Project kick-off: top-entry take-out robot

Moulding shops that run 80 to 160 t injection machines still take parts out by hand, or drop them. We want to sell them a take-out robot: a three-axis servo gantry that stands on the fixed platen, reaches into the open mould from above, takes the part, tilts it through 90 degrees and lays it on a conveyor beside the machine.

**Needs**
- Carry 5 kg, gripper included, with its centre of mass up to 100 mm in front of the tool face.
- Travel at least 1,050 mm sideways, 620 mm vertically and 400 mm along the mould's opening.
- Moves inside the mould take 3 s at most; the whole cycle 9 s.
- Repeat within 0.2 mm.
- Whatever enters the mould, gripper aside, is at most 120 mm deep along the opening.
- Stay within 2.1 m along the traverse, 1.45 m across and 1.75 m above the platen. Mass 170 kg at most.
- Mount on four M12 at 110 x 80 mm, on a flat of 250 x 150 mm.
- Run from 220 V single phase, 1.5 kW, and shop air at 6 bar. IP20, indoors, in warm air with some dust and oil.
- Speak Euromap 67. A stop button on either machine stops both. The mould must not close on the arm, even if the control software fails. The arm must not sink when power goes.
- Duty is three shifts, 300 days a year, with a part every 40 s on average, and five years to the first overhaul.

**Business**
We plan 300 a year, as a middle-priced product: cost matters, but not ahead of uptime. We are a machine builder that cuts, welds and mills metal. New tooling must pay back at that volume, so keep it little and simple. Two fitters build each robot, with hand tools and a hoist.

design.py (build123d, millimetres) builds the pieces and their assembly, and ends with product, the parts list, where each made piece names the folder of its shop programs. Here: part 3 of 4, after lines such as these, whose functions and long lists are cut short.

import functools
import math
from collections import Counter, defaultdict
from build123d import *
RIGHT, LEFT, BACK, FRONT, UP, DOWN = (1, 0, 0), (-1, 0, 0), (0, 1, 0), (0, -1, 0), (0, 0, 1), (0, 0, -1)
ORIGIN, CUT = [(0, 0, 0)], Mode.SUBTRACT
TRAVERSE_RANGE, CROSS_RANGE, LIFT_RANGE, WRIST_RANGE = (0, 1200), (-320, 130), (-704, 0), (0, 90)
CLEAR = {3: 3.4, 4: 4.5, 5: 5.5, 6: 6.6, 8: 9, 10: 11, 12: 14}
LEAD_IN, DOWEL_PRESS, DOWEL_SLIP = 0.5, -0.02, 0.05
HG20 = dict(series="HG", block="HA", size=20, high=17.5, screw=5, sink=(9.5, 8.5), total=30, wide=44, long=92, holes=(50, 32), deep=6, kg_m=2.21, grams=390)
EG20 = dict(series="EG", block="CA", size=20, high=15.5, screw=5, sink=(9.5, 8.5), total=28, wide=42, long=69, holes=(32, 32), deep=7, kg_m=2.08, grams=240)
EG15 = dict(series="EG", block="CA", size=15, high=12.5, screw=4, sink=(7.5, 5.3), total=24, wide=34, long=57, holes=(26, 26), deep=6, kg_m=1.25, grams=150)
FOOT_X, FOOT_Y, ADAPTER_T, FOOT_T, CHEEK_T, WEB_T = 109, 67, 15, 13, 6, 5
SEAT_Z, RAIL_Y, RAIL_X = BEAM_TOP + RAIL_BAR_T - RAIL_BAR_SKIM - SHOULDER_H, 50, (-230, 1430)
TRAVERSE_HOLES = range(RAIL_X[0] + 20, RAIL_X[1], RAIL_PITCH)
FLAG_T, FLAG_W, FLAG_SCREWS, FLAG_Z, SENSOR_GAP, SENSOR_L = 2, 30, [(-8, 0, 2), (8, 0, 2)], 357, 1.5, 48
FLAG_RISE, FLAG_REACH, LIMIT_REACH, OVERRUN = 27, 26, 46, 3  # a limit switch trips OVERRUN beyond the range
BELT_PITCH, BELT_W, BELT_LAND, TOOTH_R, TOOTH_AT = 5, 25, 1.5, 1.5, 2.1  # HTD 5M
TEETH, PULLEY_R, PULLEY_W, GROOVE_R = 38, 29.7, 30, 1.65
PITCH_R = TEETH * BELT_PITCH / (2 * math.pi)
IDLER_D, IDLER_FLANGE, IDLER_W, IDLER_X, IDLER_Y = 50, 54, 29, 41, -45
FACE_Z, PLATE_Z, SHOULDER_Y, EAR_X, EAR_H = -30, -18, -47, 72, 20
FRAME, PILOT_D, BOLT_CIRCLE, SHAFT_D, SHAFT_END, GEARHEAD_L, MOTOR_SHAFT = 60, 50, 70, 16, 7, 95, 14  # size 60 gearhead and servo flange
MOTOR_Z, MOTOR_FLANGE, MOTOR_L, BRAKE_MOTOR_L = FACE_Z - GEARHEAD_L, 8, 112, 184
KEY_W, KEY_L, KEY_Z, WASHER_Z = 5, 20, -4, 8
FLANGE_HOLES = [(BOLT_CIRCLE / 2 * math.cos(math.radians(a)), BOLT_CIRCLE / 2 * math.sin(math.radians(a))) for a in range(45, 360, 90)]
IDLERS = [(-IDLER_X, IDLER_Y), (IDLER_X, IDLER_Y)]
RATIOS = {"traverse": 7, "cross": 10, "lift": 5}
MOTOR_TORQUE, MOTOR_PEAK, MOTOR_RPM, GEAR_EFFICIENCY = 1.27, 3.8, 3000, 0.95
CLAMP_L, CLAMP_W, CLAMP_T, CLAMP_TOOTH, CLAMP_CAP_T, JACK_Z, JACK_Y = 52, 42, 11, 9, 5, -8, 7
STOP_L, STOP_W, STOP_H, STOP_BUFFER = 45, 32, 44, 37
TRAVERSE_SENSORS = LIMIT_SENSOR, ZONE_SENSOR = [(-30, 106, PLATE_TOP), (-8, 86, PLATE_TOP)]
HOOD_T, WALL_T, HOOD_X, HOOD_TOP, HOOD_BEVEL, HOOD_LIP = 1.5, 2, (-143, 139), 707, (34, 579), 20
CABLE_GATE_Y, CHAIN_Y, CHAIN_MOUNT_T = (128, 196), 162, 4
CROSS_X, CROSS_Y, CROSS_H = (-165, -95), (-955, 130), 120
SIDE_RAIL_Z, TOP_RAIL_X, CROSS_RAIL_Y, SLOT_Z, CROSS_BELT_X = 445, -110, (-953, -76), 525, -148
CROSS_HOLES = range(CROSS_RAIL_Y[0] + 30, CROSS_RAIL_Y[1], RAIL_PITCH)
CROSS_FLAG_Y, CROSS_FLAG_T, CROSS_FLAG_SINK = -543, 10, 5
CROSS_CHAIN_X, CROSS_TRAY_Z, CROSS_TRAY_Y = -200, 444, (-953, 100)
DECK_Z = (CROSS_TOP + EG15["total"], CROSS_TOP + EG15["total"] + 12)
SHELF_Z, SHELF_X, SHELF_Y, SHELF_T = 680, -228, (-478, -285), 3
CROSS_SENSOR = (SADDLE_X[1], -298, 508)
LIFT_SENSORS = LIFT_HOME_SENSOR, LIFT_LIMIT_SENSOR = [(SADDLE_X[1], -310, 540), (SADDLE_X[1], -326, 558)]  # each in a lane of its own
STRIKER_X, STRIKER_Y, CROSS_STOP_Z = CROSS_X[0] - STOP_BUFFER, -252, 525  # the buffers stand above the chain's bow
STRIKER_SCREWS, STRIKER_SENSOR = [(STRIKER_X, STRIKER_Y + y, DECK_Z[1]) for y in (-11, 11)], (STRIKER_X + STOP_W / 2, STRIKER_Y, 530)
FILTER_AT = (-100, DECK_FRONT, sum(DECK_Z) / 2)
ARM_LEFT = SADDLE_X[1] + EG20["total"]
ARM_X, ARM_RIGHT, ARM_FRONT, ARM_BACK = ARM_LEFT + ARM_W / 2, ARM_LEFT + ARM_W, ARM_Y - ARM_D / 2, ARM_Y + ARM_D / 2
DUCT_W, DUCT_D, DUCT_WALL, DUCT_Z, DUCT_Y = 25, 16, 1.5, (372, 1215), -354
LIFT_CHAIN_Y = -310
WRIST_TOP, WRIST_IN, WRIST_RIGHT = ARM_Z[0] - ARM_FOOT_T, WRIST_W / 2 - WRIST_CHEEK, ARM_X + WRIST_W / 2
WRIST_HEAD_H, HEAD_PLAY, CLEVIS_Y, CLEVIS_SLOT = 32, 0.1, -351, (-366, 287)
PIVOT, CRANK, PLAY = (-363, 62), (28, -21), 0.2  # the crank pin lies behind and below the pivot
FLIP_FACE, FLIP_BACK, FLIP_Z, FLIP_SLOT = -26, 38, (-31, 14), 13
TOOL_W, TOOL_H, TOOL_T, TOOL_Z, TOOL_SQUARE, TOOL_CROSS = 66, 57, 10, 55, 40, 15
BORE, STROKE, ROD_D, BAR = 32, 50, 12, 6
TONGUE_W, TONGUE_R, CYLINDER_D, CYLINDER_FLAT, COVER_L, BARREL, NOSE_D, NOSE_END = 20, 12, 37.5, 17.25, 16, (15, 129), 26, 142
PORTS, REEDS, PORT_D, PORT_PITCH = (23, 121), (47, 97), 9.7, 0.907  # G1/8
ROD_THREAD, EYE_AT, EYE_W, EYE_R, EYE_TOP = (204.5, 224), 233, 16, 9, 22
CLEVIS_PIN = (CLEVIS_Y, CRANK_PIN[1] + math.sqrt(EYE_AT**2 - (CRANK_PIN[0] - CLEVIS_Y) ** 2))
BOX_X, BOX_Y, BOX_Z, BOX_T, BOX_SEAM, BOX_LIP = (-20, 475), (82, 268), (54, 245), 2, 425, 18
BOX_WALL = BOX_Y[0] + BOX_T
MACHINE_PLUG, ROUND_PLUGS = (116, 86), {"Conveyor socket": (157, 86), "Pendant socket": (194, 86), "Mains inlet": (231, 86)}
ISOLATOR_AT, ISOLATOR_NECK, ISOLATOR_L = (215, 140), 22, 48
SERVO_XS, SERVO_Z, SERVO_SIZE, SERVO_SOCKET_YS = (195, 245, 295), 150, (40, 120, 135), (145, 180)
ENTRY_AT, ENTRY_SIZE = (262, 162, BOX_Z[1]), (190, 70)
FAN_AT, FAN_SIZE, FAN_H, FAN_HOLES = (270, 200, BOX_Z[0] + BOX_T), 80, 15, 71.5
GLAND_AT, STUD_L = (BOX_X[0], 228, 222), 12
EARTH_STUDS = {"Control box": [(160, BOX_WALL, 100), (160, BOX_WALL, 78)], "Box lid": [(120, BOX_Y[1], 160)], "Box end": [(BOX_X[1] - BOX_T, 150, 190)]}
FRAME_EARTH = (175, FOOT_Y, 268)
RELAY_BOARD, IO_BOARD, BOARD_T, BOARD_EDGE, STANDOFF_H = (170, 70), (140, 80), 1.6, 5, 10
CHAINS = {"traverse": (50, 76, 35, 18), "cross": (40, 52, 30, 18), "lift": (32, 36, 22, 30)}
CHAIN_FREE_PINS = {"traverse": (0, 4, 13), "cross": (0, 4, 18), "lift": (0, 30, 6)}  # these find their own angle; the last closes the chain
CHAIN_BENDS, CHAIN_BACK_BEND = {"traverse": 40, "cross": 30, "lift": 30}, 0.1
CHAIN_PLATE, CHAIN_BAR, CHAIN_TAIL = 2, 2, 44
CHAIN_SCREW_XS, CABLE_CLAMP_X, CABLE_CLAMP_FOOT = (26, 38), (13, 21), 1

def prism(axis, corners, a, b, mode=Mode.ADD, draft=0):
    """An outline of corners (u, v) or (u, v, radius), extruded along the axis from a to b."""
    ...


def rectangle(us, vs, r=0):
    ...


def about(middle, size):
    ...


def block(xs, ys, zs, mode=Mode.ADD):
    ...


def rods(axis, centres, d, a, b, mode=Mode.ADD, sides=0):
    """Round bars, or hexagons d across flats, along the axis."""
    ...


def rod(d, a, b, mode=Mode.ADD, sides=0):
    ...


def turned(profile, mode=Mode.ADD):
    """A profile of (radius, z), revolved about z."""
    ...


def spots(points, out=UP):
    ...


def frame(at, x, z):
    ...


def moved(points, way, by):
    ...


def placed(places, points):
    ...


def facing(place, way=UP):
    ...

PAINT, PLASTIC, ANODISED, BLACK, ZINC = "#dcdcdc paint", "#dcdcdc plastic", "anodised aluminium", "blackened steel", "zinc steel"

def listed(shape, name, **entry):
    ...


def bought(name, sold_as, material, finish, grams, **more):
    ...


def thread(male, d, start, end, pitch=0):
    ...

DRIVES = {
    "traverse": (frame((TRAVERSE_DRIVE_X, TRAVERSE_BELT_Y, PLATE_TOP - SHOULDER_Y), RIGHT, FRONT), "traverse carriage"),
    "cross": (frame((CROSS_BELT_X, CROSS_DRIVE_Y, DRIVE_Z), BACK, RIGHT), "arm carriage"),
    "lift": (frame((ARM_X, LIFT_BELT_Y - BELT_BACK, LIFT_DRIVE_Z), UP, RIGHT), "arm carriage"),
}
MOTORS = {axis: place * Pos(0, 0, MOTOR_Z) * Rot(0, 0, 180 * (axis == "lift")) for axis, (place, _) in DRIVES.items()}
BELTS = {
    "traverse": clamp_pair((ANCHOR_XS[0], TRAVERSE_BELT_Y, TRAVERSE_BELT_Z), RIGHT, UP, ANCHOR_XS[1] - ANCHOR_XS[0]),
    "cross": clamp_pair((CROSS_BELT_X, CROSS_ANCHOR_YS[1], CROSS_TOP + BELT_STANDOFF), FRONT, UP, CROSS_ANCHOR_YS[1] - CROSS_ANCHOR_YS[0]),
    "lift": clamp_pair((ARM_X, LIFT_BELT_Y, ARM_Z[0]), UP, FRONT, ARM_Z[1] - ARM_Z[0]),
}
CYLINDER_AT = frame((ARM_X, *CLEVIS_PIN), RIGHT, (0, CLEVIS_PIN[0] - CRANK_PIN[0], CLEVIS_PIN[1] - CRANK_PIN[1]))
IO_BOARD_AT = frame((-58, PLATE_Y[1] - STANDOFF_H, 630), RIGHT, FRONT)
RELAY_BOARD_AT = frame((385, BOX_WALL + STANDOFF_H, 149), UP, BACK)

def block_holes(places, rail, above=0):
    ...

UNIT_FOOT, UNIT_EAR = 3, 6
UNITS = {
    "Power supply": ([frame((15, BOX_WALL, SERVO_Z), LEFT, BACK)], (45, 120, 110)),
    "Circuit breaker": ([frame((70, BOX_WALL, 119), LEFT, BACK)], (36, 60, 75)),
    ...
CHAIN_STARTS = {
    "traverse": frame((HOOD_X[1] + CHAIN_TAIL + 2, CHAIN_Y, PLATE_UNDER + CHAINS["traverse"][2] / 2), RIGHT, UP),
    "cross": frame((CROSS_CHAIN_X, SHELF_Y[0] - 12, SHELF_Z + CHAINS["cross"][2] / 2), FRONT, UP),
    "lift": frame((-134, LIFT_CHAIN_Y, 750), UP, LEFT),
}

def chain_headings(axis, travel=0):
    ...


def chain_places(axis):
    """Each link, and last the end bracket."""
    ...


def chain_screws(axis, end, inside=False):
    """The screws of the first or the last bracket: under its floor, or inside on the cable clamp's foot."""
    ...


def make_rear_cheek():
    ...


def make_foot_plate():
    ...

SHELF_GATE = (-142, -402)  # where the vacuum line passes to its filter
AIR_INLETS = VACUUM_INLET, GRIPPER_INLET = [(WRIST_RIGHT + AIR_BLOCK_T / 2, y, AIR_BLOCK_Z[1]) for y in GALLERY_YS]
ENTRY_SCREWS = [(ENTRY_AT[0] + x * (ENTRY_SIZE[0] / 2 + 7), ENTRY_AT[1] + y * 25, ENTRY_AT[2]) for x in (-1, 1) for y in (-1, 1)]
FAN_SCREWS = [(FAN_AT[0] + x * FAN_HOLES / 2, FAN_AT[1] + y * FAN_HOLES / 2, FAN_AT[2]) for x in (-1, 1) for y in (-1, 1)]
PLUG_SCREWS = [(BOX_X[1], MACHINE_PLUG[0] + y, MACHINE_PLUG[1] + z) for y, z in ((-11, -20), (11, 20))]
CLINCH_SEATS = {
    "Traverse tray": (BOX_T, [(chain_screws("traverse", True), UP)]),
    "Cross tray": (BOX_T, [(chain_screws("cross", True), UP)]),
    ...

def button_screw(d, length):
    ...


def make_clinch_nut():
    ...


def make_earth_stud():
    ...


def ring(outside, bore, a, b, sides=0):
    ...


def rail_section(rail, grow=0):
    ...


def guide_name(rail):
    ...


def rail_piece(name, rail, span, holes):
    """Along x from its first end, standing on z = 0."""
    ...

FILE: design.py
def ball_block(name, rail):
    top, size, holes = rail["total"], rail["screw"], block_holes([Pos()], rail)
    with BuildPart() as p:
        block(about(0, rail["long"] - 20), about(0, rail["wide"]), (5, top))
        block(about(0, rail["long"]), about(0, rail["wide"] - 1), (5, top - 1))  # end caps with their wipers
        if rail is HG20:  # grease nipple
            rods("x", [(0, top - 6)], 8, rail["long"] / 2, rail["long"] / 2 + 5, sides=6)
            rods("x", [(0, top - 6)], 6, rail["long"] / 2, rail["long"] / 2 + 12)
        prism("x", rail_section(rail, 0.05), *about(0, rail["long"]), CUT)
        rods("z", [q[:2] for q in holes], size, top - rail["deep"], top, CUT)
    threads = [thread(False, size, q, (*q[:2], top - rail["deep"])) for q in holes]
    return listed(p.part, name, bought=guide_name(rail), material="steel", finish="#55585c steel", grams=rail["grams"], threads=threads)


LOOP_SPAN, LOOP_REACH = math.hypot(IDLER_X, IDLER_Y), IDLER_D / 2 + BELT_LAND + PULLEY_R
LOOP_LEAN = math.atan2(IDLER_Y, IDLER_X) + math.acos(LOOP_REACH / LOOP_SPAN)
LOOP_TEETH = round((LOOP_REACH * (math.pi - 2 * LOOP_LEAN) + 2 * math.sqrt(LOOP_SPAN**2 - LOOP_REACH**2) - 2 * IDLER_X) / BELT_PITCH)  # more than the straight way
TOOTH_GRAMS = 0.6


def belt_part(shape, axis, part, teeth):
    sold_as = f"open toothed belt HTD 5M, {BELT_W} wide, polyurethane with high-flex steel cord, cut {BELT_PITCH * (BELTS[axis][1] + LOOP_TEETH)} long"
    return listed(shape, f"{axis.capitalize()} {part}", bought=sold_as, material="rubber", finish="#d8d8d0 rubber", grams=round(TOOTH_GRAMS * teeth))


def belt_run(axis):
    """The straight run between its clamps, about the fixed clamp."""
    teeth, start = BELTS[axis][1], CLAMP_TOOTH - BELT_PITCH / 2
    end, tip = start + BELT_PITCH * teeth, TOOTH_AT + TOOTH_R
    tooth = [(-TOOTH_R, -BELT_LAND), (-TOOTH_R / 2, -tip), (TOOTH_R / 2, -tip), (TOOTH_R, -BELT_LAND)]
    with BuildPart() as p:
        with BuildSketch(Plane.XZ.offset(-BELT_W / 2)) as side:
            Polygon((end, -BELT_LAND), (end, 0), (start, 0), (start, -BELT_LAND), *[(CLAMP_TOOTH + BELT_PITCH * k + x, z) for k in range(teeth) for x, z in tooth], align=None)
        extrude(side.sketch, BELT_W, dir=FRONT)
    return belt_part(p.part, axis, "belt", teeth)


def belt_loop(axis):
    """The same belt where it leaves its run: under one idler, over the pulley and under the other."""
    out, idler, step = Vector(math.cos(LOOP_LEAN), math.sin(LOOP_LEAN)), Vector(IDLER_X, IDLER_Y), 360 / TEETH
    below = int(-math.degrees(LOOP_LEAN) / step)
    in_mesh = TEETH // 2 + 2 * below + 1
    with BuildPart() as p:
        with BuildSketch(Plane.XY.offset(-BELT_W / 2)) as side:
            with BuildLine():
                ends = []
                for over, under in ((PULLEY_R, IDLER_D / 2 + BELT_LAND), (PULLEY_R + BELT_LAND, IDLER_D / 2)):
                    ends.append(((0, over), idler + Vector(-0.5, -math.sqrt(3) / 2) * under))
                    RadiusArc(ends[-1][0], out * over, over)
                    Line(out * over, idler - out * under)
                    RadiusArc(idler - out * under, ends[-1][1], -under)
                for a, b in zip(*ends):
                    Line(a, b)
            make_face()
            mirror(about=Plane.YZ)
            with PolarLocations(PULLEY_R + BELT_LAND - TOOTH_AT, in_mesh, -below * step, in_mesh * step):
                Circle(TOOTH_R)
        extrude(side.sketch, BELT_W, dir=UP)
    return belt_part(p.part, axis, "belt loop", LOOP_TEETH)


# ---------------------------------------------------------------- gearheads and motors

GEARHEAD_THREADS = [thread(False, 5, (x, y, z), (x, y, z + by)) for x, y in FLANGE_HOLES for z, by in ((FACE_Z, -12), (MOTOR_Z, 12))]
GEAR_SPLIT, HUB_SCREW = -72, (11, 4, MOTOR_Z + 20)


def gearhead_name(axis):
    return f"planetary gearbox size 60, {RATIOS[axis]}:1, 36 N m peak, IP65"


def gearhead(axis):
    with BuildPart() as p:
        for z in ((FACE_Z, FACE_Z - 18), (MOTOR_Z, MOTOR_Z + 32)):
            prism("z", rectangle(about(0, FRAME), about(0, FRAME), 6), *z)
        rod(FRAME - 2, MOTOR_Z, FACE_Z)
        turned([(0, FACE_Z), (PILOT_D / 2, FACE_Z), (PILOT_D / 2, FACE_Z + 3 - LEAD_IN), (PILOT_D / 2 - LEAD_IN, FACE_Z + 3), (0, FACE_Z + 3)])
        turned([(0, MOTOR_Z), (PILOT_D / 2, MOTOR_Z), (PILOT_D / 2, MOTOR_Z + 4), (18.1, MOTOR_Z + 4), (18.1, FACE_Z - 4), (10.1, FACE_Z - 4), (10.1, 0), (0, 0)], CUT)
        for z in ((FACE_Z, FACE_Z - 12), (MOTOR_Z, MOTOR_Z + 12)):
            rods("z", FLANGE_HOLES, 5, *z, CUT)
        rods("y", [HUB_SCREW[::2]], 8, 0, FRAME, CUT)
    return listed(p.part, f"{axis.capitalize()} gearhead", bought=gearhead_name(axis), material="steel", finish="#8c8e90 steel", grams=800, threads=GEARHEAD_THREADS)


def gearhead_output(axis):
    with BuildPart() as p:
        turned([(0, GEAR_SPLIT), (18, GEAR_SPLIT), (18, FACE_Z - 4.1), (10, FACE_Z - 4.1), (10, -PULLEY_W / 2), (SHAFT_D / 2, -PULLEY_W / 2), (SHAFT_D / 2, SHAFT_END - 1), (SHAFT_D / 2 - 1, SHAFT_END),
                (2.5, SHAFT_END), (2.5, SHAFT_END - 14), (0, SHAFT_END - 14)])
        prism("x", rectangle(about(0, KEY_W), about(KEY_Z, KEY_L), 2.45), SHAFT_D / 2 - 3, SHAFT_D, CUT)
    threads = [thread(False, 5, (0, 0, SHAFT_END), (0, 0, SHAFT_END - 14))]
    return listed(p.part, f"{axis.capitalize()} gearhead output", bought=gearhead_name(axis), material="steel", finish="steel", grams=300, threads=threads)


def gearhead_input(axis):
    x, y, z = HUB_SCREW
    with BuildPart() as p:
        rod(35, MOTOR_Z + 6, GEAR_SPLIT - 0.5)
        rod(MOTOR_SHAFT, MOTOR_Z, MOTOR_Z + 32, CUT)
        block((0, 18), about(0, 1.5), (MOTOR_Z, MOTOR_Z + 32), CUT)
        rods("y", [(x, z)], 4, -12, 0, CUT)
        rods("y", [(x, z)], CLEAR[4], 0, y, CUT)
        rods("y", [(x, z)], 7.5, y, 18, CUT)
    threads = [thread(False, 4, (x, -0.75, z), (x, -12, z))]
    return listed(p.part, f"{axis.capitalize()} gearhead clamp hub", bought=gearhead_name(axis), material="steel", finish="steel", grams=120, threads=threads)


def motor_name(braked):
    return "AC servo motor 400 W, 220 V, 1.27 N m, 3000 rpm, 60 frame, 17-bit absolute encoder" + ", 24 V spring brake 1.3 N m" * braked


def motor_sockets(braked):
    """Power and encoder, from the motor's flange face."""
    length = BRAKE_MOTOR_L if braked else MOTOR_L
    return [(0, FRAME / 2 + 10, z) for z in (62 - length, 14 - length)]


@functools.cache
def motor(braked):
    length, h, c = BRAKE_MOTOR_L if braked else MOTOR_L, FRAME / 2, FRAME / 2 - 11
    with BuildPart() as p:
        prism("z", rectangle(about(0, FRAME), about(0, FRAME), 6), -MOTOR_FLANGE, 0)
        turned([(0, 0), (PILOT_D / 2, 0), (PILOT_D / 2, 3 - LEAD_IN), (PILOT_D / 2 - LEAD_IN, 3), (0, 3)])
        for inset, z in ((0, (-42, -MOTOR_FLANGE)), (1, (58 - length, -42)), (0, (20 - length, 58 - length)), (3, (-length, 20 - length))):
            a = h - inset
            prism("z", [(x * u, y * v, 1) for x, y, corner in ((1, 1, 1), (-1, 1, -1), (-1, -1, 1), (1, -1, -1)) for u, v in ((a, c - 3), (c + 1, c + 1), (c - 3, a))[::corner]], *z)
        for _, y, z in motor_sockets(braked):
            block((-9, 9), (h - 4, y), about(z, 12))
        turned([(0, 3), (9.1, 3), (9.1, -10), (16.1, -10), (16.1, 22 - length), (0, 22 - length)], CUT)
        rods("z", FLANGE_HOLES, CLEAR[5], -MOTOR_FLANGE, 0, CUT)
    return listed(p.part, "Brake motor" if braked else "Servo motor", bought=motor_name(braked), material="aluminium", finish="#b9bcba paint", grams=1450 if braked else 1000)


@functools.cache
def rotor(braked):
    rear, r = 22.1 - (BRAKE_MOTOR_L if braked else MOTOR_L), MOTOR_SHAFT / 2
    with BuildPart() as p:
        turned([(0, 30), (r - LEAD_IN, 30), (r, 30 - LEAD_IN), (r, 4), (9, 4), (9, -10.1), (16, -10.1), (16, rear), (0, rear)])
    return listed(p.part, "Brake motor rotor" if braked else "Servo motor rotor", bought=motor_name(braked), material="steel", finish="steel", grams=400 if braked else 300)


# ---------------------------------------------------------------- cable chains


@functools.cache
def chain_link(axis, kind="link"):
    """About its first pin: outer ears with holes there, inner ears with pins one pitch on. A bracket has one pair of ears and a floor."""
    pitch, width, height, _ = CHAINS[axis]
    r, t, gap, w = height / 2, CHAIN_PLATE, 0.2, width / 2
    pin, relief = round(0.3 * height), round(0.34 * height)
    x0, x1 = {"link": (0, pitch), "first": (-CHAIN_TAIL - relief, 0), "last": (0, CHAIN_TAIL + relief)}[kind]
    with BuildPart() as p:
        for s in (-1, 1):
            block((x0 + relief, x1 - relief), (s * w, s * (w - 2 * t - gap)), (-r, r))
        rods("y", [(x, 0) for x, has in ((x0, kind != "first"), (x1, kind != "last")) if has], height + 1, -w, w, CUT)
        for s in (-1, 1):
            if kind != "first":
                block((x0, x0 + r + 1), (s * w, s * (w - t)), (-r, r))
                rods("y", [(x0, 0)], height, s * w, s * (w - t))
                rods("y", [(x0, 0)], pin + gap, s * w, s * (w - t), CUT)
            if kind != "last":
                block((x1 - r - 1, x1), (s * (w - t - gap), s * (w - 2 * t - gap)), (-r, r))
                rods("y", [(x1, 0)], height, s * (w - t - gap), s * (w - 2 * t - gap))
                rods("y", [(x1, 0)], pin, s * w, s * (w - t - gap))
        floor = 1 if kind == "last" or axis == "lift" else -1
        for s in (-1, 1) if kind == "link" else (floor,):
            block((x0 + relief, x1 - relief), about(0, width - 2 * t), (s * r, s * (r - CHAIN_BAR)))
        if kind == "link":
            for s, back in ((1, gap / 2), (-1, r * math.tan(math.radians(CHAIN_BENDS[axis] / 2)) + gap / 2)):
                block((back, pitch - back), about(0, width - 4 * (t + gap)), (s * r, s * (r - CHAIN_BAR)))
        else:
            rods("z", [(x if kind == "last" else -x, 0) for x in CHAIN_SCREW_XS], CLEAR[4], 0, floor * r, CUT)
    name = f"{axis.capitalize()} chain " + {"link": "link", "first": "start", "last": "end"}[kind]
    return listed(p.part, name, bought=f"closed cable chain {width} x {height}, pitch {pitch}", material="PA6-GF30", finish="#38393b plastic", grams=round(p.part.volume * 0.00136))


# ---------------------------------------------------------------- air and electrics

CYLINDER_NAME = f"double-acting air cylinder with clevis tongue, bore {BORE}, stroke {STROKE}, adjustable air cushions, NBR seals, two reed switches"
CHAMBER, PORT_DEPTH, VALVE_ELBOW = (BARREL[0] + COVER_L, BARREL[1] - COVER_L), 7, 20


@bought("Wrist cylinder", CYLINDER_NAME, "aluminium", ANODISED, 260, threads=[thread(False, PORT_D, (CYLINDER_FLAT, 0, -z), (CYLINDER_FLAT - PORT_DEPTH, 0, -z), PORT_PITCH) for z in PORTS])
def make_wrist_cylinder():
    r, tube, guide, (top, low), (roof, floor) = CYLINDER_D / 2, BORE / 2 + 1, ROD_D / 2 + 0.05, BARREL, CHAMBER
    with BuildPart() as p:
        turned([(x, -z) for x, z in ((0, top), (r, top), (r, roof), (tube, roof), (tube, floor), (r, floor), (r, low), (NOSE_D / 2, low), (NOSE_D / 2, NOSE_END), (guide, NOSE_END),
                                     (guide, floor), (BORE / 2, floor), (BORE / 2, roof), (0, roof))])
        prism("x", [(-TONGUE_R, -top), (TONGUE_R, -top), (TONGUE_R, TONGUE_R, TONGUE_R), (-TONGUE_R, TONGUE_R, TONGUE_R)], *about(0, TONGUE_W))
        rods("x", [(0, 0)], 10.05, *about(0, TONGUE_W), CUT)
        for side in (-1, 1):
            block((side * CYLINDER_FLAT, side * r), (-r, r), (-low, -top), CUT)
        rods("x", [(0, -z) for z in PORTS], PORT_D, CYLINDER_FLAT - PORT_DEPTH, r, CUT)
        rods("z", [(CYLINDER_FLAT - PORT_DEPTH, 0)], 3, -PORTS[1], -PORTS[0], CUT)
        for z in REEDS:
            block((-3, 3), (tube - 0.5, tube + 4), about(-z, 14))
    return p.part


@bought("Piston rod", CYLINDER_NAME, "steel", "chrome", 170, threads=[thread(True, 10, (0, 0, -ROD_THREAD[0]), (0, 0, -ROD_THREAD[1]), 1.25)])
def make_piston_rod():
    (shoulder, tip), face, back, r = ROD_THREAD, CHAMBER[1], CHAMBER[0] + STROKE, BORE / 2 - 0.05
    with BuildPart() as p:
        turned([(x, -z) for x, z in ((0, tip), (5, tip), (5, shoulder), (ROD_D / 2, shoulder), (ROD_D / 2, face), (r, face), (r, back), (0, back))])
    return p.part


@bought("Flow valve", "meter-out flow control valve G1/8, push-in 6", "brass", "chrome", 24, threads=[thread(True, PORT_D, (0, 0, 0), (0, 0, -5.5), PORT_PITCH)])
def make_flow_valve():
    with BuildPart() as p:
        turned([(2, -5.5), (PORT_D / 2, -5.5), (PORT_D / 2, 0), (6, 0), (6, 14), (7, 14), (7, 26), (2, 26), (2, 29), (5, 29), (5, 33), (0, 33), (0, VALVE_ELBOW + 2), (2, VALVE_ELBOW + 2)])
        rods("x", [(0, VALVE_ELBOW)], 10, 0, 18)
        rods("x", [(0, VALVE_ELBOW)], 6, 0, 18, CUT)
    return p.part


FITTING_L = 17


@functools.cache
def fitting(tube):
    with BuildPart() as p:
        turned([(1.2, -4), (2.5, -4), (2.5, 0), (5, 0), (5, 13), (4, 13), (4, 15), (5, 15), (5, FITTING_L), (tube / 2, FITTING_L), (tube / 2, 4), (1.2, 4)])
    return listed(p.part, f"Push-in fitting {tube}", bought=f"straight push-in fitting M5, tube {tube}, self-sealing", material="brass", finish="chrome", grams=6, threads=[thread(True, 5, (0, 0, 0), (0, 0, -4))])

@bought("Vacuum filter", "vacuum filter with reservoir, 28 x 185, push-in 6", "aluminium", "#a0a2a4 aluminium", 120, threads=[thread(True, 6, (0, 0, 0), (0, 0, -8))])
def make_vacuum_filter():
    with BuildPart() as p:
        turned([(0, -8), (3, -8), (3, 0), (13, 0), (13, 150), (14, 150), (14, 176), (11, 180), (4, 180), (4, 187), (0, 187)])
        for z in (50, 86):  # straps
            rod(27.5, z, z + 4)
        rods("x", [(0, 14), (0, 28)], 10, -18, 0)
    return p.part


@bought("Proximity sensor", "inductive proximity sensor M8x1, 24 V PNP", "brass", "chrome", 15, threads=[thread(True, 8, (0, 0, 0), (0, 0, 44), 1)])
def make_sensor():
    with BuildPart() as p:
        rod(8, 0, 44)
        rod(6, 44, SENSOR_L)
    return p.part


# No plug fits another's socket: what each is sold as, the bore that its plug enters, and its pins
ROUND_SOCKETS = {
    "Mains inlet": ("circular mains inlet M20, 250 V 16 A, three pins with leading earth, bayonet", 20, 3),
    "Pendant socket": ("circular signal socket M20, 48 V, 19 contacts, keyed, screw ring", 16, 0),
    "Conveyor socket": ("circular signal socket M20, 48 V, 4 contacts, keyed, push-pull", 12, 0),
}


def round_socket(name):
    sold_as, bore, pins = ROUND_SOCKETS[name]
    with BuildPart() as p:
        turned([(0, -16), (8, -16), (8, -12), (10, -12), (10, 0), (15, 0), (15, 4), (11, 4), (11, 9), (13.5, 9), (13.5, 21), (11, 24), (bore / 2, 24), (bore / 2, 12), (0, 12)])
        block((bore / 2 - 1.5, bore / 2 + 0.5), about(0, 2), (12, 23))
        if pins:
            with PolarLocations(4.5, pins):
                Cylinder(1.2, 21, align=(Align.CENTER, Align.CENTER, Align.MIN))
    return listed(p.part, name, bought=sold_as, material="PA6", finish="black plastic", grams=35, threads=[thread(True, 20, (0, 0, -1), (0, 0, -12), 1.5)])


@bought("Isolator", "two-pole mains isolator switch 250 V 20 A with padlockable knob, for a 22.5 hole", "PA6", "black plastic", 90, threads=[thread(True, ISOLATOR_NECK, (0, 0, 0), (0, 0, 12), 1.5)])
def make_isolator():
    with BuildPart() as p:
        prism("z", rectangle(about(0, 40), about(0, 40), 4), -ISOLATOR_L, -BOX_T)
        rod(ISOLATOR_NECK, -BOX_T, 12)
        prism("x", rectangle(about(0, 18), (10, 28), 2), *about(0, 7))
        rods("x", [(0, 21)], 6.5, *about(0, 7), CUT)
    return p.part


@bought("Isolator bezel", "front ring M22x1.5 for the isolator", "PA6", "black plastic", 7, threads=[thread(False, ISOLATOR_NECK, (0, 0, 0), (0, 0, 12), 1.5)])
def make_isolator_bezel():
    with BuildPart() as p:
        turned([(ISOLATOR_NECK / 2, 0), (17, 0), (17, 10), (15, 12), (ISOLATOR_NECK / 2, 12)])
    return p.part


@bought("Socket nut", "lock nut M20x1.5", "PA6", "black plastic", 3, threads=[thread(False, 20, (0, 0, 0), (0, 0, 6), 1.5)])
def make_socket_nut():
    return ring(26, 20, 0, 6, 6)


@bought("Machine socket", "rectangular panel socket, 24 contacts, keyed, for the Euromap 67 lead", "PA6", "black plastic", 90)
def make_machine_socket():
    with BuildPart() as p:
        prism("z", rectangle((-16, 16), (-24, 24), 3), 0, 3)
        prism("z", rectangle((-15, 15), (-14.5, 14.5), 4), 3, 26)
        prism("z", rectangle((-10.5, 10.5), (-12.5, 12.5), 2), -14, 0)
        prism("z", rectangle((-11, 11), (-11, 11), 2), 16, 26, CUT)
        rods("z", [(y - MACHINE_PLUG[0], z - MACHINE_PLUG[1]) for _, y, z in PLUG_SCREWS], CLEAR[4], 0, 3, CUT)
    return p.part


@bought("Fan", "axial fan 80 x 80 x 15, 24 V 2 W, with M4 inserts", "PBT-GF30", "black plastic", 60,
        threads=[thread(False, 4, at, (*at[:2], 10)) for at in moved(FAN_SCREWS, FAN_AT, -1)])
def make_fan():
    with BuildPart() as p:
        prism("z", rectangle(about(0, FAN_SIZE), about(0, FAN_SIZE), 4), 0, FAN_H)
        rod(FAN_SIZE - 4, 0, FAN_H, CUT)
        rod(32, 3, FAN_H)
        for xs, ys in ((about(0, FAN_SIZE), about(0, 4)), (about(0, 4), about(0, FAN_SIZE))):
            block(xs, ys, (FAN_H - 3, FAN_H))
        rods("z", [q[:2] for q in moved(FAN_SCREWS, FAN_AT, -1)], 4, 0, FAN_H, CUT)
    return p.part


@functools.cache
def make_gland():
    with BuildPart() as p:
        turned([(1.5, -8), (6, -8), (6, 0), (7.5, 0), (7.5, 3.5), (6, 3.5), (6, 5.5), (8.3, 5.5), (8.3, 17), (6, 22), (1.5, 22)])
    return listed(p.part, "Cable gland", bought="GLAND M12", finish="black plastic")


@bought("Duct grommet", "edge grommet for tube 25 x 16", "rubber", "black rubber", 2)
def make_duct_grommet():
    with BuildPart() as p:
        block(about(0, DUCT_D), about(0, DUCT_W), (0, 2))
        block(about(0, DUCT_D - 2 * DUCT_WALL), about(0, DUCT_W - 2 * DUCT_WALL), (-6, 0))
        prism("z", rectangle(about(0, DUCT_D - 3 * DUCT_WALL), about(0, DUCT_W - 3 * DUCT_WALL), 1), -6, 2, CUT)
    return p.part


# Where the cables leave the control box: power and encoder of each drive, the valve board's lead, the frame's earth wire
ENTRY_HOLES = [(x, y, d) for x in SERVO_XS for y, d in zip(SERVO_SOCKET_YS, (7, 6))] + [(333, 180, 7), (FRAME_EARTH[0], 145, 3)]


@bought("Cable entry plate", "cable entry plate with grommets that grip, IP54", "PA6", "black plastic", 90)
def make_entry_plate():
    with BuildPart() as p:
        prism("z", rectangle(about(0, ENTRY_SIZE[0] + 28), about(0, ENTRY_SIZE[1] + 10), 5), 0, UNIT_FOOT)
        rods("z", [(x - ENTRY_AT[0], y - ENTRY_AT[1]) for x, y, _ in ENTRY_SCREWS], CLEAR[4], 0, UNIT_FOOT, CUT)
        for x, y, d in ENTRY_HOLES:
            rods("z", [(x - ENTRY_AT[0], y - ENTRY_AT[1])], d + 0.1, 0, UNIT_FOOT, CUT)
    return p.part


UNIT_RATINGS = {
    "Power supply": ("switching power supply 220 V to 24 V 4.5 A, 100 W", "aluminium", "aluminium", 550),
    "Circuit breaker": ("two-pole circuit breaker 250 V C10", "PA6", "white plastic", 220),
    "Contactor": ("safety contactor 250 V 18 A with mirror contact, coil 24 V", "PA6", "grey plastic", 380),
    "Safety relay": ("two-channel safety relay 24 V 2.5 W, PL e, monitored reset, force-guided contacts: one instant, two delayed 0.5 s", "PA6", "yellow plastic", 240),
    "Mains filter": ("mains filter 250 V 10 A", "steel", ZINC, 280),
    "Servo drive": ("AC servo drive 400 W, 220 V, 2.8 A, 8.4 A peak, with two-channel safe torque off, dynamic brake, brake output and DC link terminals", "PC", "dark grey plastic", 900),
    "Motion controller": ("three-axis motion controller 24 V 15 W", "PC", "grey plastic", 450),
    "Braking resistor": ("braking resistor 50 ohm 80 W with thermal cut-out", "aluminium", "aluminium", 180),
    "Filter regulator": ("air filter regulator G1/4, 10 bar, with inlet coupling and pressure switch", "aluminium", "grey paint", 350),
    "Valve manifold": ("valve manifold with two 5/2 double-solenoid valves and a supply and plug station, coils 24 V 1.5 W", "aluminium", ANODISED, 420),
    "Vacuum ejector": ("vacuum ejector with self-holding supply valve, blow-off valve and vacuum switch, 24 V 1.5 W", "PA6", "grey plastic", 160),
    "Sensor box": ("sensor distribution box, 8 inputs, 24 V", "PA6", "black plastic", 90),
    "Tool socket": ("tool and reed switch socket box 24 V", "PA6", "black plastic", 30),
}


@functools.cache
def unit(name):
    (w, length, h), (sold_as, material, finish, grams) = UNITS[name][1], UNIT_RATINGS[name]
    with BuildPart() as p:
        prism("z", rectangle(about(0, min(w, 30)), about(0, length + 4 * UNIT_EAR), 3), 0, UNIT_FOOT)
        if name == "Valve manifold":
            block(about(0, w), about(0, length), (0, 20))
            for x in (-19, 0, 19):
                block(about(x, 18), about(0, length), (20, h))
        elif name == "Filter regulator":
            block(about(0, w), (-20, 20), (0, h))
            rods("y", [(0, h / 2 + 3)], w - 4, -length / 2, 0)
            rods("y", [(0, h / 2 + 3)], w - 10, 0, length / 2)
            rods("x", [(0, h / 2)], 12, w / 2, w / 2 + 24)  # coupling plug for the shop's air hose
        else:
            prism("z", rectangle(about(0, w), about(0, length), 2), 0, h)
        if name == "Servo drive":  # heat sink, and the motor and encoder sockets
            for z in range(10, 50, 8):
                block((w / 2 - 10, w / 2), about(0, length), about(z, 5), CUT)
            for y in SERVO_SOCKET_YS:
                block((-7, 7), (length / 2, length / 2 + 2), about(y - BOX_WALL, 20))
        rods("z", [(0, y * (length / 2 + UNIT_EAR)) for y in (-1, 1)], CLEAR[4], 0, UNIT_FOOT, CUT)
    return listed(p.part, name, bought=sold_as, material=material, finish=finish, grams=grams)


# ---------------------------------------------------------------- cables and tubes

FRAME_BODY, CARRIAGE, SADDLE, ARM, FLIP, CYLINDER, ROD = "frame", "traverse carriage", "arm carriage", "arm", "flip block", "wrist cylinder", "piston rod"
BELT_BODIES = {"traverse": FRAME_BODY, "cross": CARRIAGE, "lift": ARM}
POWER, SIGNAL, AIR, TUBE, WIRE = (7, "black rubber"), (6, "black rubber"), (8, "blue plastic"), (6, "#3a7fc8 plastic"), (3, "black rubber")
MAINS, EARTH, SENSOR, FINE_TUBE, MULTICORE = (6, "grey rubber"), (3, "yellow plastic"), (4, "grey rubber"), (4, "#3a7fc8 plastic"), (7, "grey rubber")

# Terminal blocks on the two boards, from each board's middle
TERMINAL_H = 7
RELAY_TERMINALS = {"supply": (-62, -27), "contactor": (-43, -27), "safety": (-6, -27), "hood": (13, -27), "controller": (48, -27), "drives": (-46, 27), "conveyor": (-11, 27), "pendant": (8, 27), "machine": (48, 27)}
VALVE_TERMINALS = {"controller": (-28, -32), "valves": (-30, 32), "sensors": (32, 32)}


def lead(kind, *runs):
    """A cable along runs of (body, corners), its corners bent to a little over three diameters."""
    (d, finish), through = kind, []
    for run in runs:
        if isinstance(run, list):
            through += run
            continue
        body, corners = run[0], [Vector(q) for q in run[1:]]
        ways = [(b - a).normalized() for a, b in zip(corners, corners[1:])]
        points = [(corners[0], ways[0])]
        for corner, before, after in zip(corners[1:], ways, ways[1:]):
            reach = 3.3 * d * math.tan(math.radians(before.get_angle(after)) / 2)
            points += [(corner - before * reach, before), (corner + after * reach, after)]
        points.append((corners[-1], ways[-1]))
        kept = [b for a, b in zip([None] + points, points) if a is None or (b[0] - a[0]).dot(b[1]) > 0.5]
        through += [[body, [round(v, 1) for v in at], [round(v, 3) for v in way]] for at, way in kept]
    return {"d": d, "finish": finish, "through": through}


def in_chain(axis, y, z=0):
    """A lane through a chain, away from the control box."""
    sense, half = 1 if axis == "lift" else -1, CHAINS[axis][0] / 2
    points = [[f"{axis} chain {k + 1}", [round(v, 1) for v in (place * Pos(half, y, z)).position], facing(place, (sense, 0, 0))] for k, place in enumerate(chain_places(axis)[:-1])]
    return points[::sense]


def terminal(board, at):
    return placed([board], [(*at, BOARD_T + TERMINAL_H)])[0]


def box_wiring():
    def face(name, x=0, z=0, copy=0):
        at = UNITS[name][0][copy].position
        return (at.X + x, BOX_WALL + UNITS[name][1][2], at.Z + z)

    def patch(kind, a, b, y):
        return lead(kind, (FRAME_BODY, a, (a[0], y, a[2]), (b[0], y, b[2]), b))

    def from_socket(kind, at, b, y):
        start = (BOX_X[1] - 15, *at)
        return lead(kind, (FRAME_BODY, start, (436, *at), (400, y, at[1]), (b[0], y, b[2]), b))

    def to_board(kind, at, b, y):
        return lead(kind, (FRAME_BODY, (BOX_X[1] - 15, *at), (436, *at), (b[0], y, b[2]), b))

    relay = {name: terminal(RELAY_BOARD_AT, at) for name, at in RELAY_TERMINALS.items()}
    conveyor, pendant, mains = ROUND_PLUGS.values()
    resistor, isolator = UNITS["Braking resistor"][0][0].position, BOX_X[1] - ISOLATOR_L
    main_earth, bonding, lid, end = (q for (sheet, studs), way in zip(EARTH_STUDS.items(), (BACK, FRONT, LEFT)) for q in moved(studs, way, STUD_L - BOX_T))
    breaker, (live_in, live_out) = face("Circuit breaker", z=-22), [(ISOLATOR_AT[0] + y, ISOLATOR_AT[1] + z) for y, z in ((12, -10), (0, 10))]
    riser = (bonding, (bonding[0], 165, bonding[2]), (bonding[0], 215, 110))  # the bonding wires climb away from the hot braking resistor
    return [
        lead(MAINS, (FRAME_BODY, (BOX_X[1] - 15, *mains), (398, *mains), (398, *live_in), (isolator, *live_in))),
        lead(MAINS, (FRAME_BODY, (isolator, *live_out), (410, *live_out), (360, 252, breaker[2]), (breaker[0], 252, breaker[2]), breaker)),
        from_socket(EARTH, mains, main_earth, 258),
        lead(EARTH, (FRAME_BODY, *riser, (lid[0], 235, lid[2]), lid)),
        lead(EARTH, (FRAME_BODY, *riser, (200, 250, 172), (400, 250, 172), (420, *end[1:]), end)),
        lead(EARTH, (FRAME_BODY, *riser, (170, 212, 228), (FRAME_EARTH[0], 145, 228), (FRAME_EARTH[0], 145, FRAME_EARTH[2]), (FRAME_EARTH[0], FOOT_Y + 3, FRAME_EARTH[2]))),
        patch(MAINS, face("Circuit breaker", z=22), face("Mains filter", -28), 200),
        patch(MAINS, face("Mains filter", 28), face("Contactor", z=22), 200),
        patch(MAINS, face("Mains filter", 0, 15), face("Power supply", z=40), 225),
        *[patch(MAINS, face("Contactor", 14 * k - 14, -22), face("Servo drive", z=-40, copy=k), 242 + 3 * k) for k in range(3)],
        *[patch(SENSOR, face("Servo drive", 8, -22, k), face("Servo drive", -8, -22, k + 1), 234) for k in range(2)],
        patch(SIGNAL, relay["safety"], face("Safety relay", -4, 25), 250),
        patch(SENSOR, relay["drives"], face("Servo drive", z=-5, copy=2), 246),
        *[patch(SENSOR, face("Servo drive", -8, 5, k + 1), face("Servo drive", 8, 5, k), 234) for k in range(2)],
        patch(WIRE, relay["hood"], face("Motion controller", 8, 52), 216),
        patch(WIRE, face("Power supply", z=-52), (FAN_AT[0] - 20, FAN_AT[1] + FAN_SIZE / 2, FAN_AT[2] + 10), 256),
        patch(SENSOR, face("Power supply", z=-40), face("Motion controller", z=-20), 258),
        patch(SENSOR, face("Power supply", z=-25), relay["supply"], 252),
        *[patch(SENSOR, face("Motion controller", z=15 * k + 15), face("Servo drive", z=15 * k + 15, copy=2 - k), 240) for k in range(3)],
        patch(SENSOR, face("Motion controller"), relay["controller"], 225),
        patch(SENSOR, relay["contactor"], face("Contactor", 14, 5), 232),
        lead(SENSOR, (FRAME_BODY, face("Servo drive", z=-54), (SERVO_XS[0], 236, SERVO_Z - 54), (resistor.X + 50, 236, SERVO_Z - 54), (resistor.X + 50, 236, resistor.Z + 18))),
        from_socket(SENSOR, pendant, face("Motion controller", z=-45), 230),
        to_board(SIGNAL, pendant, relay["pendant"], 150),
        to_board(SENSOR, conveyor, relay["conveyor"], 165),
        to_board(MULTICORE, MACHINE_PLUG, relay["machine"], 150),
        lead(WIRE, (FRAME_BODY, (BOX_X[0] - 40, 210, 164), (BOX_X[0] - 40, GLAND_AT[1], 164), (BOX_X[0] - 40, *GLAND_AT[1:]), (333, *GLAND_AT[1:]), (333, GLAND_AT[1], 202), face("Motion controller", z=52))),
    ]


@functools.cache
def wiring():
    level, tail, rise = CHAIN_STARTS["traverse"].position.Z, chain_places("traverse")[-1].position, 104
    cross_end, cross_start, lift_start = chain_places("cross")[-1].position, CHAIN_STARTS["cross"].position, CHAIN_STARTS["lift"].position
    lift_end, socket_z = chain_places("lift")[-1].position, SERVO_Z + SERVO_SIZE[1] / 2 + 2

    def to_hood(start, high, y, *onward):
        """From the control box along the tray, through the traverse chain and up into the hood."""
        return [(FRAME_BODY, *start, (*start[-1][:2], high), (420, y, high), (540, y, tail.Z - 8), (tail.X - 90, y, tail.Z - 8), (tail.X - 50, y, tail.Z), (tail.X - 10, y, tail.Z)),
                in_chain("traverse", y - CHAIN_Y), (CARRIAGE, (HOOD_X[1] + 30, y, level), (rise, y, level), *onward)]

    def to_tray(high, y, x, z):
        """The corners from under the hood's roof to the fixed end of the crosswise chain."""
        x, z = CROSS_CHAIN_X + x, cross_end.Z - z
        return (-112, y, high), (-112, y, z), (x, y, z), (x, cross_end.Y + 10, z)

    def on_shelf(x, z, *onward):
        return [in_chain("cross", x, z), (SADDLE, (CROSS_CHAIN_X + x, cross_start.Y + 10, cross_start.Z + z), (CROSS_CHAIN_X + x, cross_start.Y + 58, cross_start.Z + z), *onward)]

    def up_chain(y, z=0):
        return (lift_start.X - z, LIFT_CHAIN_Y + y, SHELF_Z + 7), (lift_start.X - z, LIFT_CHAIN_Y + y, lift_start.Z - 10)

    def down_arm(y, drop, duct, *onward, z=0):
        """Over the lift chain, out through the head bracket and down the duct."""
        x = lift_end.X + z
        head = [(x, LIFT_CHAIN_Y + y, lift_end.Z - 10), (x, LIFT_CHAIN_Y + y, 1385), (x + 2, -331, 1340 - drop), (30, -333, 1305 - drop), (*duct, 1245)]
        return [in_chain("lift", y, z), (ARM, *head, (*duct, DUCT_Z[0] - 15), *onward)]

    def into_valve(port):
        return (CYLINDER, *placed([CYLINDER_AT], [(CYLINDER_FLAT + VALVE_ELBOW, 0, z - port) for z in (24, 12)]))

    def to_hub(port, high, *corners):
        return lead(WIRE, (SADDLE, *corners, (*corners[-1][:2], high), (hub.X, hub.Y + port, high), (hub.X, hub.Y + port, hub_top)))

    def from_drive(k, socket):
        return [(SERVO_XS[k], SERVO_SOCKET_YS[socket], socket_z)]

    motors = {axis: placed([at], motor_sockets(axis == "lift")) for axis, at in MOTORS.items()}
    board = {name: terminal(IO_BOARD_AT, at) for name, at in VALVE_TERMINALS.items()}
    out_of = lambda at, by=45: (at[0], at[1] - by, at[2])
    valves, ejector, hub, tool = (UNITS[name][0][0].position for name in ("Valve manifold", "Vacuum ejector", "Sensor box", "Tool socket"))
    valve_top, ejector_top, hub_top = valves.Z + 48, ejector.Z + 55, hub.Z + 22
    filter_in, filter_out = [(FILTER_AT[0] - 18, FILTER_AT[1] - y, FILTER_AT[2]) for y in (14, 28)]
    port_x, gate, under_motor = ARM_X + CYLINDER_FLAT + VALVE_ELBOW, SHELF_GATE, DECK_Z[1] + 4
    cables = []
    for socket, (kind, lanes) in enumerate(((POWER, (150, 142, 134)), (SIGNAL, (188, 174, 167)))):
        own, cross, lift = (motors[axis][socket] for axis in MOTORS)
        x = (-15, 1)[socket], (-7, 8)[socket]
        exits = 160 + 22 * socket, 151 + 23 * socket
        cables += [
            lead(kind, *to_hood(from_drive(0, socket), 298, lanes[0], (rise, lanes[0], 560), (*own[:2], 560), own)),
            lead(kind, *to_hood(from_drive(1, socket), 288, lanes[1], (rise, lanes[1], 575), *to_tray(575, exits[0], x[0], 6)),
                 *on_shelf(x[0], 6, (CROSS_CHAIN_X + x[0] - 8, -392, 742), (-250, -340 + 8 * socket, 702), (-285, cross[1], 697), (*cross[:2], 697), cross)),
            lead(kind, *to_hood(from_drive(2, socket), 278, lanes[2], (rise, lanes[2], 575), *to_tray(575, exits[1], x[1], 6)),
                 *on_shelf(x[1], 6, (CROSS_CHAIN_X + x[1], -392, 735), (lift[0] + 8, -372, 700), (lift[0], -382, lift[2]), lift)),
        ]
    return box_wiring() + cables + [
        lead(MULTICORE, *to_hood([(333, 180, SERVO_Z + 60)], 270, 181, (rise, 181, 600), out_of(board["controller"]), board["controller"])),
        lead(AIR, *to_hood([(BOX_X[0] - 25, 210, 150), (BOX_X[0] - 25, 245, 150)], 308, 159, (rise, 159, 535), (valves.X + 19, 159, 535), (valves.X + 19, 159, valve_top))),
        lead(TUBE, (CARRIAGE, (valves.X + 19, 200, valve_top), (valves.X + 19, 200, 548), (ejector.X, 90, 548), (ejector.X, 90, ejector_top))),
        # the wrist cylinder's two tubes
        lead(TUBE, (CARRIAGE, (valves.X - 19, 190, valve_top), (valves.X - 19, 190, 520), *to_tray(520, 190, -8, -6)), *on_shelf(-8, -6, (-175, -395, SHELF_Z + 7), *up_chain(-9)),
             *down_arm(-9, 0, (27.5, DUCT_Y), (port_x, CLEVIS_Y, 320), (port_x, CLEVIS_Y, 295)), into_valve(PORTS[0])),
        lead(TUBE, (CARRIAGE, (valves.X - 19, 198, valve_top), (valves.X - 19, 198, 528), *to_tray(528, 198, 0, -6)), *on_shelf(0, -6, (-162, -395, SHELF_Z + 7), *up_chain(-2)),
             *down_arm(-2, 8, (27.5, DUCT_Y + 6.5), (port_x, -334, 320), (port_x, -334, 235)), into_valve(PORTS[1])),
        # the gripper's air
        lead(FINE_TUBE, (CARRIAGE, (valves.X, 160, valve_top), (valves.X, 160, 505), *to_tray(505, 144, -15, -6)), *on_shelf(-15, -6, (-186, -395, SHELF_Z + 7), *up_chain(-11, 5)),
             *down_arm(-11, 32, (22, DUCT_Y - 7), (*GRIPPER_INLET[:2], 320), (*GRIPPER_INLET[:2], GRIPPER_INLET[2] + FITTING_L - 2), z=5)),
        # vacuum: ejector, filter, tool
        lead(TUBE, (CARRIAGE, (ejector.X, 62, ejector_top), (ejector.X, 62, 556), (-20, 140, 556), *to_tray(556, 168, 8, -6)),
             *on_shelf(8, -6, (gate[0] - 6, gate[1], SHELF_Z + 16), (gate[0] - 6, gate[1], under_motor), (-158, -440, under_motor), (-160, *filter_in[1:]), filter_in)),
        lead(TUBE, (SADDLE, filter_out, (-166, *filter_out[1:]), (-150, -450, under_motor), (gate[0] + 6, gate[1] - 4, under_motor), (gate[0] + 6, gate[1] - 4, SHELF_Z + 9), *up_chain(5)),
             *down_arm(5, 16, (27.5, DUCT_Y - 6.5), (*VACUUM_INLET[:2], 320), (*VACUUM_INLET[:2], VACUUM_INLET[2] + FITTING_L - 2))),
        # valve coils, vacuum switch and sensors
        lead(SENSOR, (CARRIAGE, board["valves"], out_of(board["valves"], 18), (valves.X + 19, 180, 520), (valves.X + 19, 180, valve_top))),
        lead(WIRE, (CARRIAGE, board["valves"], out_of(board["valves"], 30), (ejector.X - 30, 70, 545), (ejector.X - 6, 70, 520), (ejector.X - 6, 70, ejector_top))),
        lead(WIRE, (CARRIAGE, board["sensors"], out_of(board["sensors"]), (ejector.X - 20, 76, 545), (ejector.X, 76, 520), (ejector.X, 76, ejector_top))),
        *[lead(WIRE, (CARRIAGE, board["sensors"], out_of(board["sensors"], 70), (x, y, 560), (x, y, FLAG_Z + FLAG_RISE + SENSOR_GAP + SENSOR_L))) for x, y, z in TRAVERSE_SENSORS],
        lead(SENSOR, (CARRIAGE, board["sensors"], out_of(board["sensors"], 15), *to_tray(board["sensors"][2], 205, 15, 6)),
             *on_shelf(15, 6, (-170, -400, 728), (hub.X, -400, 728), (hub.X, -400, hub_top))),
        to_hub(22, 716, (CROSS_X[1] + CROSS_FLAG_T + SENSOR_GAP + SENSOR_L, *CROSS_SENSOR[1:]), (-17, *CROSS_SENSOR[1:]), (-17, -280, 530)),
        to_hub(32, 724, (CROSS_X[0] - CROSS_FLAG_T - SENSOR_GAP - SENSOR_L, *STRIKER_SENSOR[1:]), (-240, *STRIKER_SENSOR[1:]), (-240, STRIKER_Y, 680), (hub.X, STRIKER_Y, 680)),
        *[to_hub(12 - 10 * k, 720 + 6 * k, (ARM_LEFT - SENSOR_GAP - SENSOR_L, y, z), (-82, y, z), (-82, -274, z), (-60 + 6 * k, -274, z + 12)) for k, (_, y, z) in enumerate(LIFT_SENSORS)],
        lead(SENSOR, (SADDLE, (hub.X - 6, hub.Y + 40, hub.Z + 11), (hub.X - 10, -325, hub.Z + 9), (-112, LIFT_CHAIN_Y + 11, SHELF_Z + 7), *up_chain(11)),
             *down_arm(11, 24, (22, DUCT_Y + 7), (24, -328, 330), (tool.X - 8, -328, 290), (tool.X - 8, tool.Y, 268), (tool.X - 8, tool.Y, tool.Z + 25))),
        *[lead(WIRE, (CYLINDER, *placed([CYLINDER_AT], [(0, BORE / 2 + y, -reed) for y in (5, 10)])), (ARM, (ARM_X - 16, -304, z), (tool.X - 8, -304, z), (tool.X - 8, tool.Y + 11, z)))
          for reed, z in zip(REEDS, (tool.Z + 18, tool.Z - 14))],
    ]


def cable_clamp(axis, end):
    """The strain relief in a chain's bracket: a split block on a foot, with a hole for each lane."""
    _, width, height, _ = CHAINS[axis]
    way, floor, home = 1 if end else -1, 1 if end or axis == "lift" else -1, chain_places(axis)[0].inverse()
    inside, across = height / 2 - CHAIN_BAR, about(0, width - 4 * CHAIN_PLATE - 1)
    lanes = [((home * Pos(at)).position, cable["d"]) for cable in wiring() for body, at, _ in cable["through"] if body == f"{axis} chain 1"]
    with BuildPart() as p:
        block((way * CABLE_CLAMP_X[0], way * CHAIN_TAIL), across, (floor * inside, floor * (inside - CABLE_CLAMP_FOOT)))
        block([way * x for x in CABLE_CLAMP_X], across, (-inside, inside))
        for at, d in lanes:
            rods("x", [(round(at.Y), round(at.Z))], d, *[way * x for x in CABLE_CLAMP_X], CUT)
        rods("z", [(way * x, 0) for x in CHAIN_SCREW_XS], CLEAR[4], 0, floor * inside, CUT)
    name = f"{axis.capitalize()} {'end' if end else 'start'} cable clamp"
    return listed(p.part, name, bought=f"strain relief clamp for cable chain {width} x {height}", material="PA6", finish="black plastic", grams=round(width * height / 80))

# ---------------------------------------------------------------- putting it together

COUNT, BODIES, STEPS, GROUPS, CLINCHED = Counter(), defaultdict(list), [], defaultdict(list), []
HERE = [Location()]


def fit(body, piece, places=HERE, way=None, travel=60, group=None, along=False, laid=False, path=None, turn=None):
    """Copies of a piece on a body, and their step of the order: they come from way, or else along their own z. along: with the step before."""
    steps, by_way = GROUPS[group] if group else STEPS, defaultdict(list)
    for place in places:
        COUNT[piece.label] += 1
        name = f"{piece.label}-{COUNT[piece.label]}"
        BODIES[body].append(name)
        by_way[way or facing(place)].append(name)
    for direction, copies in by_way.items():
        if along:
            steps[-1]["put"] += copies
        else:
            steps.append({"put": copies, "in_place": "threaded"} if laid else {"put": copies, "path": path} | ({"turn": turn} if turn else {}) if path else {"put": copies, "from": list(direction), "travel": travel})
    return [place * piece for place in places]


def screws(body, screw, points, out, above=0, travel=60, group=None, path=None):
    return fit(body, screw, spots(moved(points, out, above), out), out, travel, group, path=path)


def mount(group, way, travel, into=None):
    """Brings in what was built aside."""
    (GROUPS[into] if into else STEPS).extend([{"group": group, "steps": GROUPS[group]}, {"put": ["@" + group], "from": list(way), "travel": travel}])
    return []


def clinch(body, piece, sheet, seats, group):
    """Presses nuts or studs into a sheet; seats: their points with the way they go in from."""
    first = COUNT[piece.label] + 1
    copies = [copy for places, way in seats for copy in fit(body, piece, places, way, 15, group)]
    CLINCHED.extend([name, f"{sheet}-1", "press"] for name in names(piece.label, first))
    return copies


def clinch_nuts(body, sheet, group=None):
    t, seats = CLINCH_SEATS[sheet]
    behind = [(moved(points, out, -t), tuple(-v + 0 for v in out)) for points, out in seats]
    return clinch(body, make_clinch_nut(), sheet, [(spots(points, way), way) for points, way in behind], group or sheet)


def earth_studs(sheet, inward, group):
    return clinch(FRAME_BODY, make_earth_stud(), sheet, [(spots(moved(EARTH_STUDS[sheet], inward, -BOX_T), inward), tuple(-v for v in inward))], group)


def in_drives(piece, places=HERE, on="case", way=UP, travel=60):
    """The same step in each of the three drives."""
    copies = []
    for axis, (at, carrier) in DRIVES.items():
        for k, place in enumerate(places):
            copies += fit(carrier if on == "case" else f"{axis} {on}", piece, [at * place], facing(at, way), travel, f"{axis} drive", k > 0)
    return copies


def in_idlers(piece, z, turns=True, along=False):
    """The same step in each of the six idlers, which are pressed up aside."""
    idlers = [(f"{axis} idler {k}", at * Pos(x, y, z), carrier) for axis, (at, carrier) in DRIVES.items() for k, (x, y) in enumerate(IDLERS, 1)]
    return [copy for idler, at, carrier in idlers for copy in fit(idler if turns else carrier, piece, [at], group=idler, along=along)]


def at_idlers(z):
    return [Pos(x, y, z) for x, y in IDLERS]


def chain(axis):
    return [copy for k, place in enumerate(chain_places(axis)[:-1]) for copy in fit(f"{axis} chain {k + 1}", chain_link(axis), [place], laid=True)]


def chain_bracket(axis, end):
    """Its body, its place, and the way that its open side faces."""
    place = chain_places(axis)[-1] if end else CHAIN_STARTS[axis]
    return BELT_BODIES[axis] if end else DRIVES[axis][1], place, facing(place, DOWN if end or axis == "lift" else UP)


def chain_clamp(axis, end):
    body, place, out = chain_bracket(axis, end)
    return fit(body, cable_clamp(axis, end), [place], out, CHAINS[axis][2])


def chain_fixing(axis, end):
    body, _, out = chain_bracket(axis, end)
    return screws(body, button_screw(4, 8), chain_screws(axis, end, True), out, travel=20)


def names(piece, first=1, last=0):
    return [f"{piece}-{k}" for k in range(first, (last or COUNT[piece]) + 1)]


def chain_turns(axis, travel):
    """The angle at each pin, from the start bracket to the end bracket."""
    headings = chain_headings(axis, travel)
    return [b - a for a, b in zip([0] + headings, headings + [180])]


def chain_pin(axis, k):
    """The two bodies that a pin joins, and where it lies."""
    bodies = [DRIVES[axis][1], *[f"{axis} chain {i + 1}" for i in range(CHAINS[axis][3])], BELT_BODIES[axis]]
    return {"between": bodies[k : k + 2], "at": list(chain_places(axis)[k].position), "axis": facing(CHAIN_STARTS[axis], BACK)}


def chain_joints(axis):
    """Each link hangs on its neighbour toward a bracket; the two runs meet at the pin that closes the chain."""
    joints, closing, turns = [], CHAIN_FREE_PINS[axis][-1], chain_turns(axis, 0)
    for k in [*range(closing), *range(len(turns) - 1, closing, -1)]:
        pin, sense = chain_pin(axis, k), 1 if k < closing else -1
        on, moves = pin["between"][::sense]
        joints.append({"name": f"{axis} chain pin {k}", "type": "hinge", "on": on, "moves": moves, "at": pin["at"], "axis": [sense * v for v in pin["axis"]],
                       "range": [-CHAIN_BACK_BEND * (k < len(turns) - 1) - turns[k], CHAIN_BENDS[axis] - turns[k]], "limp": True})  # the last link lies on its tray or bracket
    return joints


def drive_joints(axis):
    at, carrier = DRIVES[axis]
    shafts = {"pulley": (0, 0), "rotor": (0, 0), "idler 1": IDLERS[0], "idler 2": IDLERS[1]}
    return [{"name": f"{axis} {name}", "type": "hinge", "on": carrier, "moves": f"{axis} {name}", "at": list((at * Pos(x, y, MOTOR_Z * (name == "rotor"))).position), "axis": facing(at)} for name, (x, y) in shafts.items()]


def drive_couples(axis, k):
    name = axis.capitalize()
    return [{"follows": f"{axis} pulley", "drive": axis, "ratio": (-1 if axis == "lift" else 1) * 360 / (TEETH * BELT_PITCH), "between": [f"Pulley-{k}", f"{name} belt loop-1"]},
            {"follows": f"{axis} rotor", "drive": f"{axis} pulley", "ratio": RATIOS[axis], "between": [f"{name} gearhead clamp hub-1", f"{name} gearhead output-1"], "unit": True},
            *[{"follows": f"{axis} idler {i}", "drive": axis, "between": [f"Idler-{2 * k - 2 + i}", f"{name} belt-1"], "friction": True} for i in (1, 2)]]


def servo_drive(axis, by):
    newtons = RATIOS[axis] * GEAR_EFFICIENCY * 1000 / PITCH_R
    return {"joint": axis, "by": by, "rated": round(MOTOR_TORQUE * newtons), "peak": round(MOTOR_PEAK * newtons), "speed": round(MOTOR_RPM / 60 / RATIOS[axis] * TEETH * BELT_PITCH), "brake": axis == "lift"}


def crank_lever(turn):
    """How far the cylinder's line passes from the wrist's pivot, at that turn of the wrist."""
    crank = Vector(*CRANK).rotate(Axis.Z, turn)
    return abs(crank.cross((Vector(*PIVOT) + crank - Vector(*CLEVIS_PIN)).normalized()).Z)


def wrist_drive(by):
    """Rated: the rod's pull on the shortest lever, with the tool flat. Upright, its push holds 12.8 N m."""
    push, pull = (BAR / 10 * math.pi / 4 * area for area in (BORE**2, BORE**2 - ROD_D**2))
    return {"joint": "wrist", "by": by, "rated": round(pull * crank_lever(WRIST_RANGE[1]) / 1000, 1), "peak": round(push * math.hypot(*CRANK) / 1000, 1), "speed": 225}


# One cycle as (traverse, cross, lift, wrist) and seconds: into the mould, advance and grip, draw back, out, over the conveyor, flip, lay down, rise
CYCLE = [((0, 0, -700, 0), 0.8), ((0, -300, -700, 0), 0.75), ((0, -100, -700, 0), 0.4), ((0, -100, 0, 0), 0.8), ((1200, -100, 0, 0), 1.5), ((1200, -100, 0, 90), 0.4), ((1200, -100, -600, 90), 0.8), ((1200, -100, 0, 90), 0.7)]


def show():
    steps, before = [], (0, 0, 0, 0)
    for pose, seconds in CYCLE:
        count = max(1, math.ceil(max(abs(b - a) for a, b in zip(before[:3], pose)) / 60))
        for i in range(1, count + 1):
            move = {name: a + (b - a) * i / count for name, a, b in zip((*CHAINS, "wrist"), before, pose) if a != b}
            for axis in [a for a in CHAINS if a in move]:
                turns = zip(chain_turns(axis, move[axis]), chain_turns(axis, 0))
                move |= {f"{axis} chain pin {k}": round(now - home, 3) for k, (now, home) in enumerate(turns) if k not in CHAIN_FREE_PINS[axis]}
            steps.append({"move": move, "seconds": round(seconds / count, 3), "steady": count > 1})
        before = pose
    return steps


if __name__ == "__main__":
    long_block, block_20, block_15 = ball_block("Long ball block 20", HG20), ball_block("Ball block 20", EG20), ball_block("Ball block 15", EG15)
    traverse_rail, cross_rail = rail_piece("Traverse rail", HG20, RAIL_X, TRAVERSE_HOLES), rail_piece("Cross rail", EG15, CROSS_RAIL_Y, CROSS_HOLES)
    head_high, head_20, head_15 = (rail["high"] - rail["sink"][1] for rail in (HG20, EG20, EG15))
    pivot_at, eye_at = Pos(ARM_X, *PIVOT), CYLINDER_AT * Pos(0, 0, -EYE_AT)
    tool_at = frame((ARM_X, PIVOT[0] + FLIP_FACE - TOOL_T, TOOL_Z), RIGHT, FRONT)
    buffers = lambda stops: [place * frame((0, 0, STOP_BUFFER), UP, RIGHT) for place in stops]
    clamps = {axis: BELTS[axis][0] for axis in BELTS}
    in_cheeks = lambda at, length: [frame((ARM_X + s * (WRIST_IN - PLAY - length), *at), UP, (s, 0, 0)) for s in (-1, 1)]
    board_tilt = {"at": placed([RELAY_BOARD_AT], [(-RELAY_BOARD[0] / 2, 0, 0)])[0], "axis": LEFT, "angle": 40}  # so it passes the box's lips
    duct_x, round_plugs = ARM_RIGHT + DUCT_D / 2, {name: spots([(BOX_X[1], *at)], RIGHT) for name, at in ROUND_PLUGS.items()}

    assembly = Compound(children=[
        # pedestal: MIG fillet welds
        *fit(FRAME_BODY, make_foot_plate(), way=UP),  # Foot plate
        *fit(FRAME_BODY, make_rear_cheek(), way=BACK),  # Rear cheek
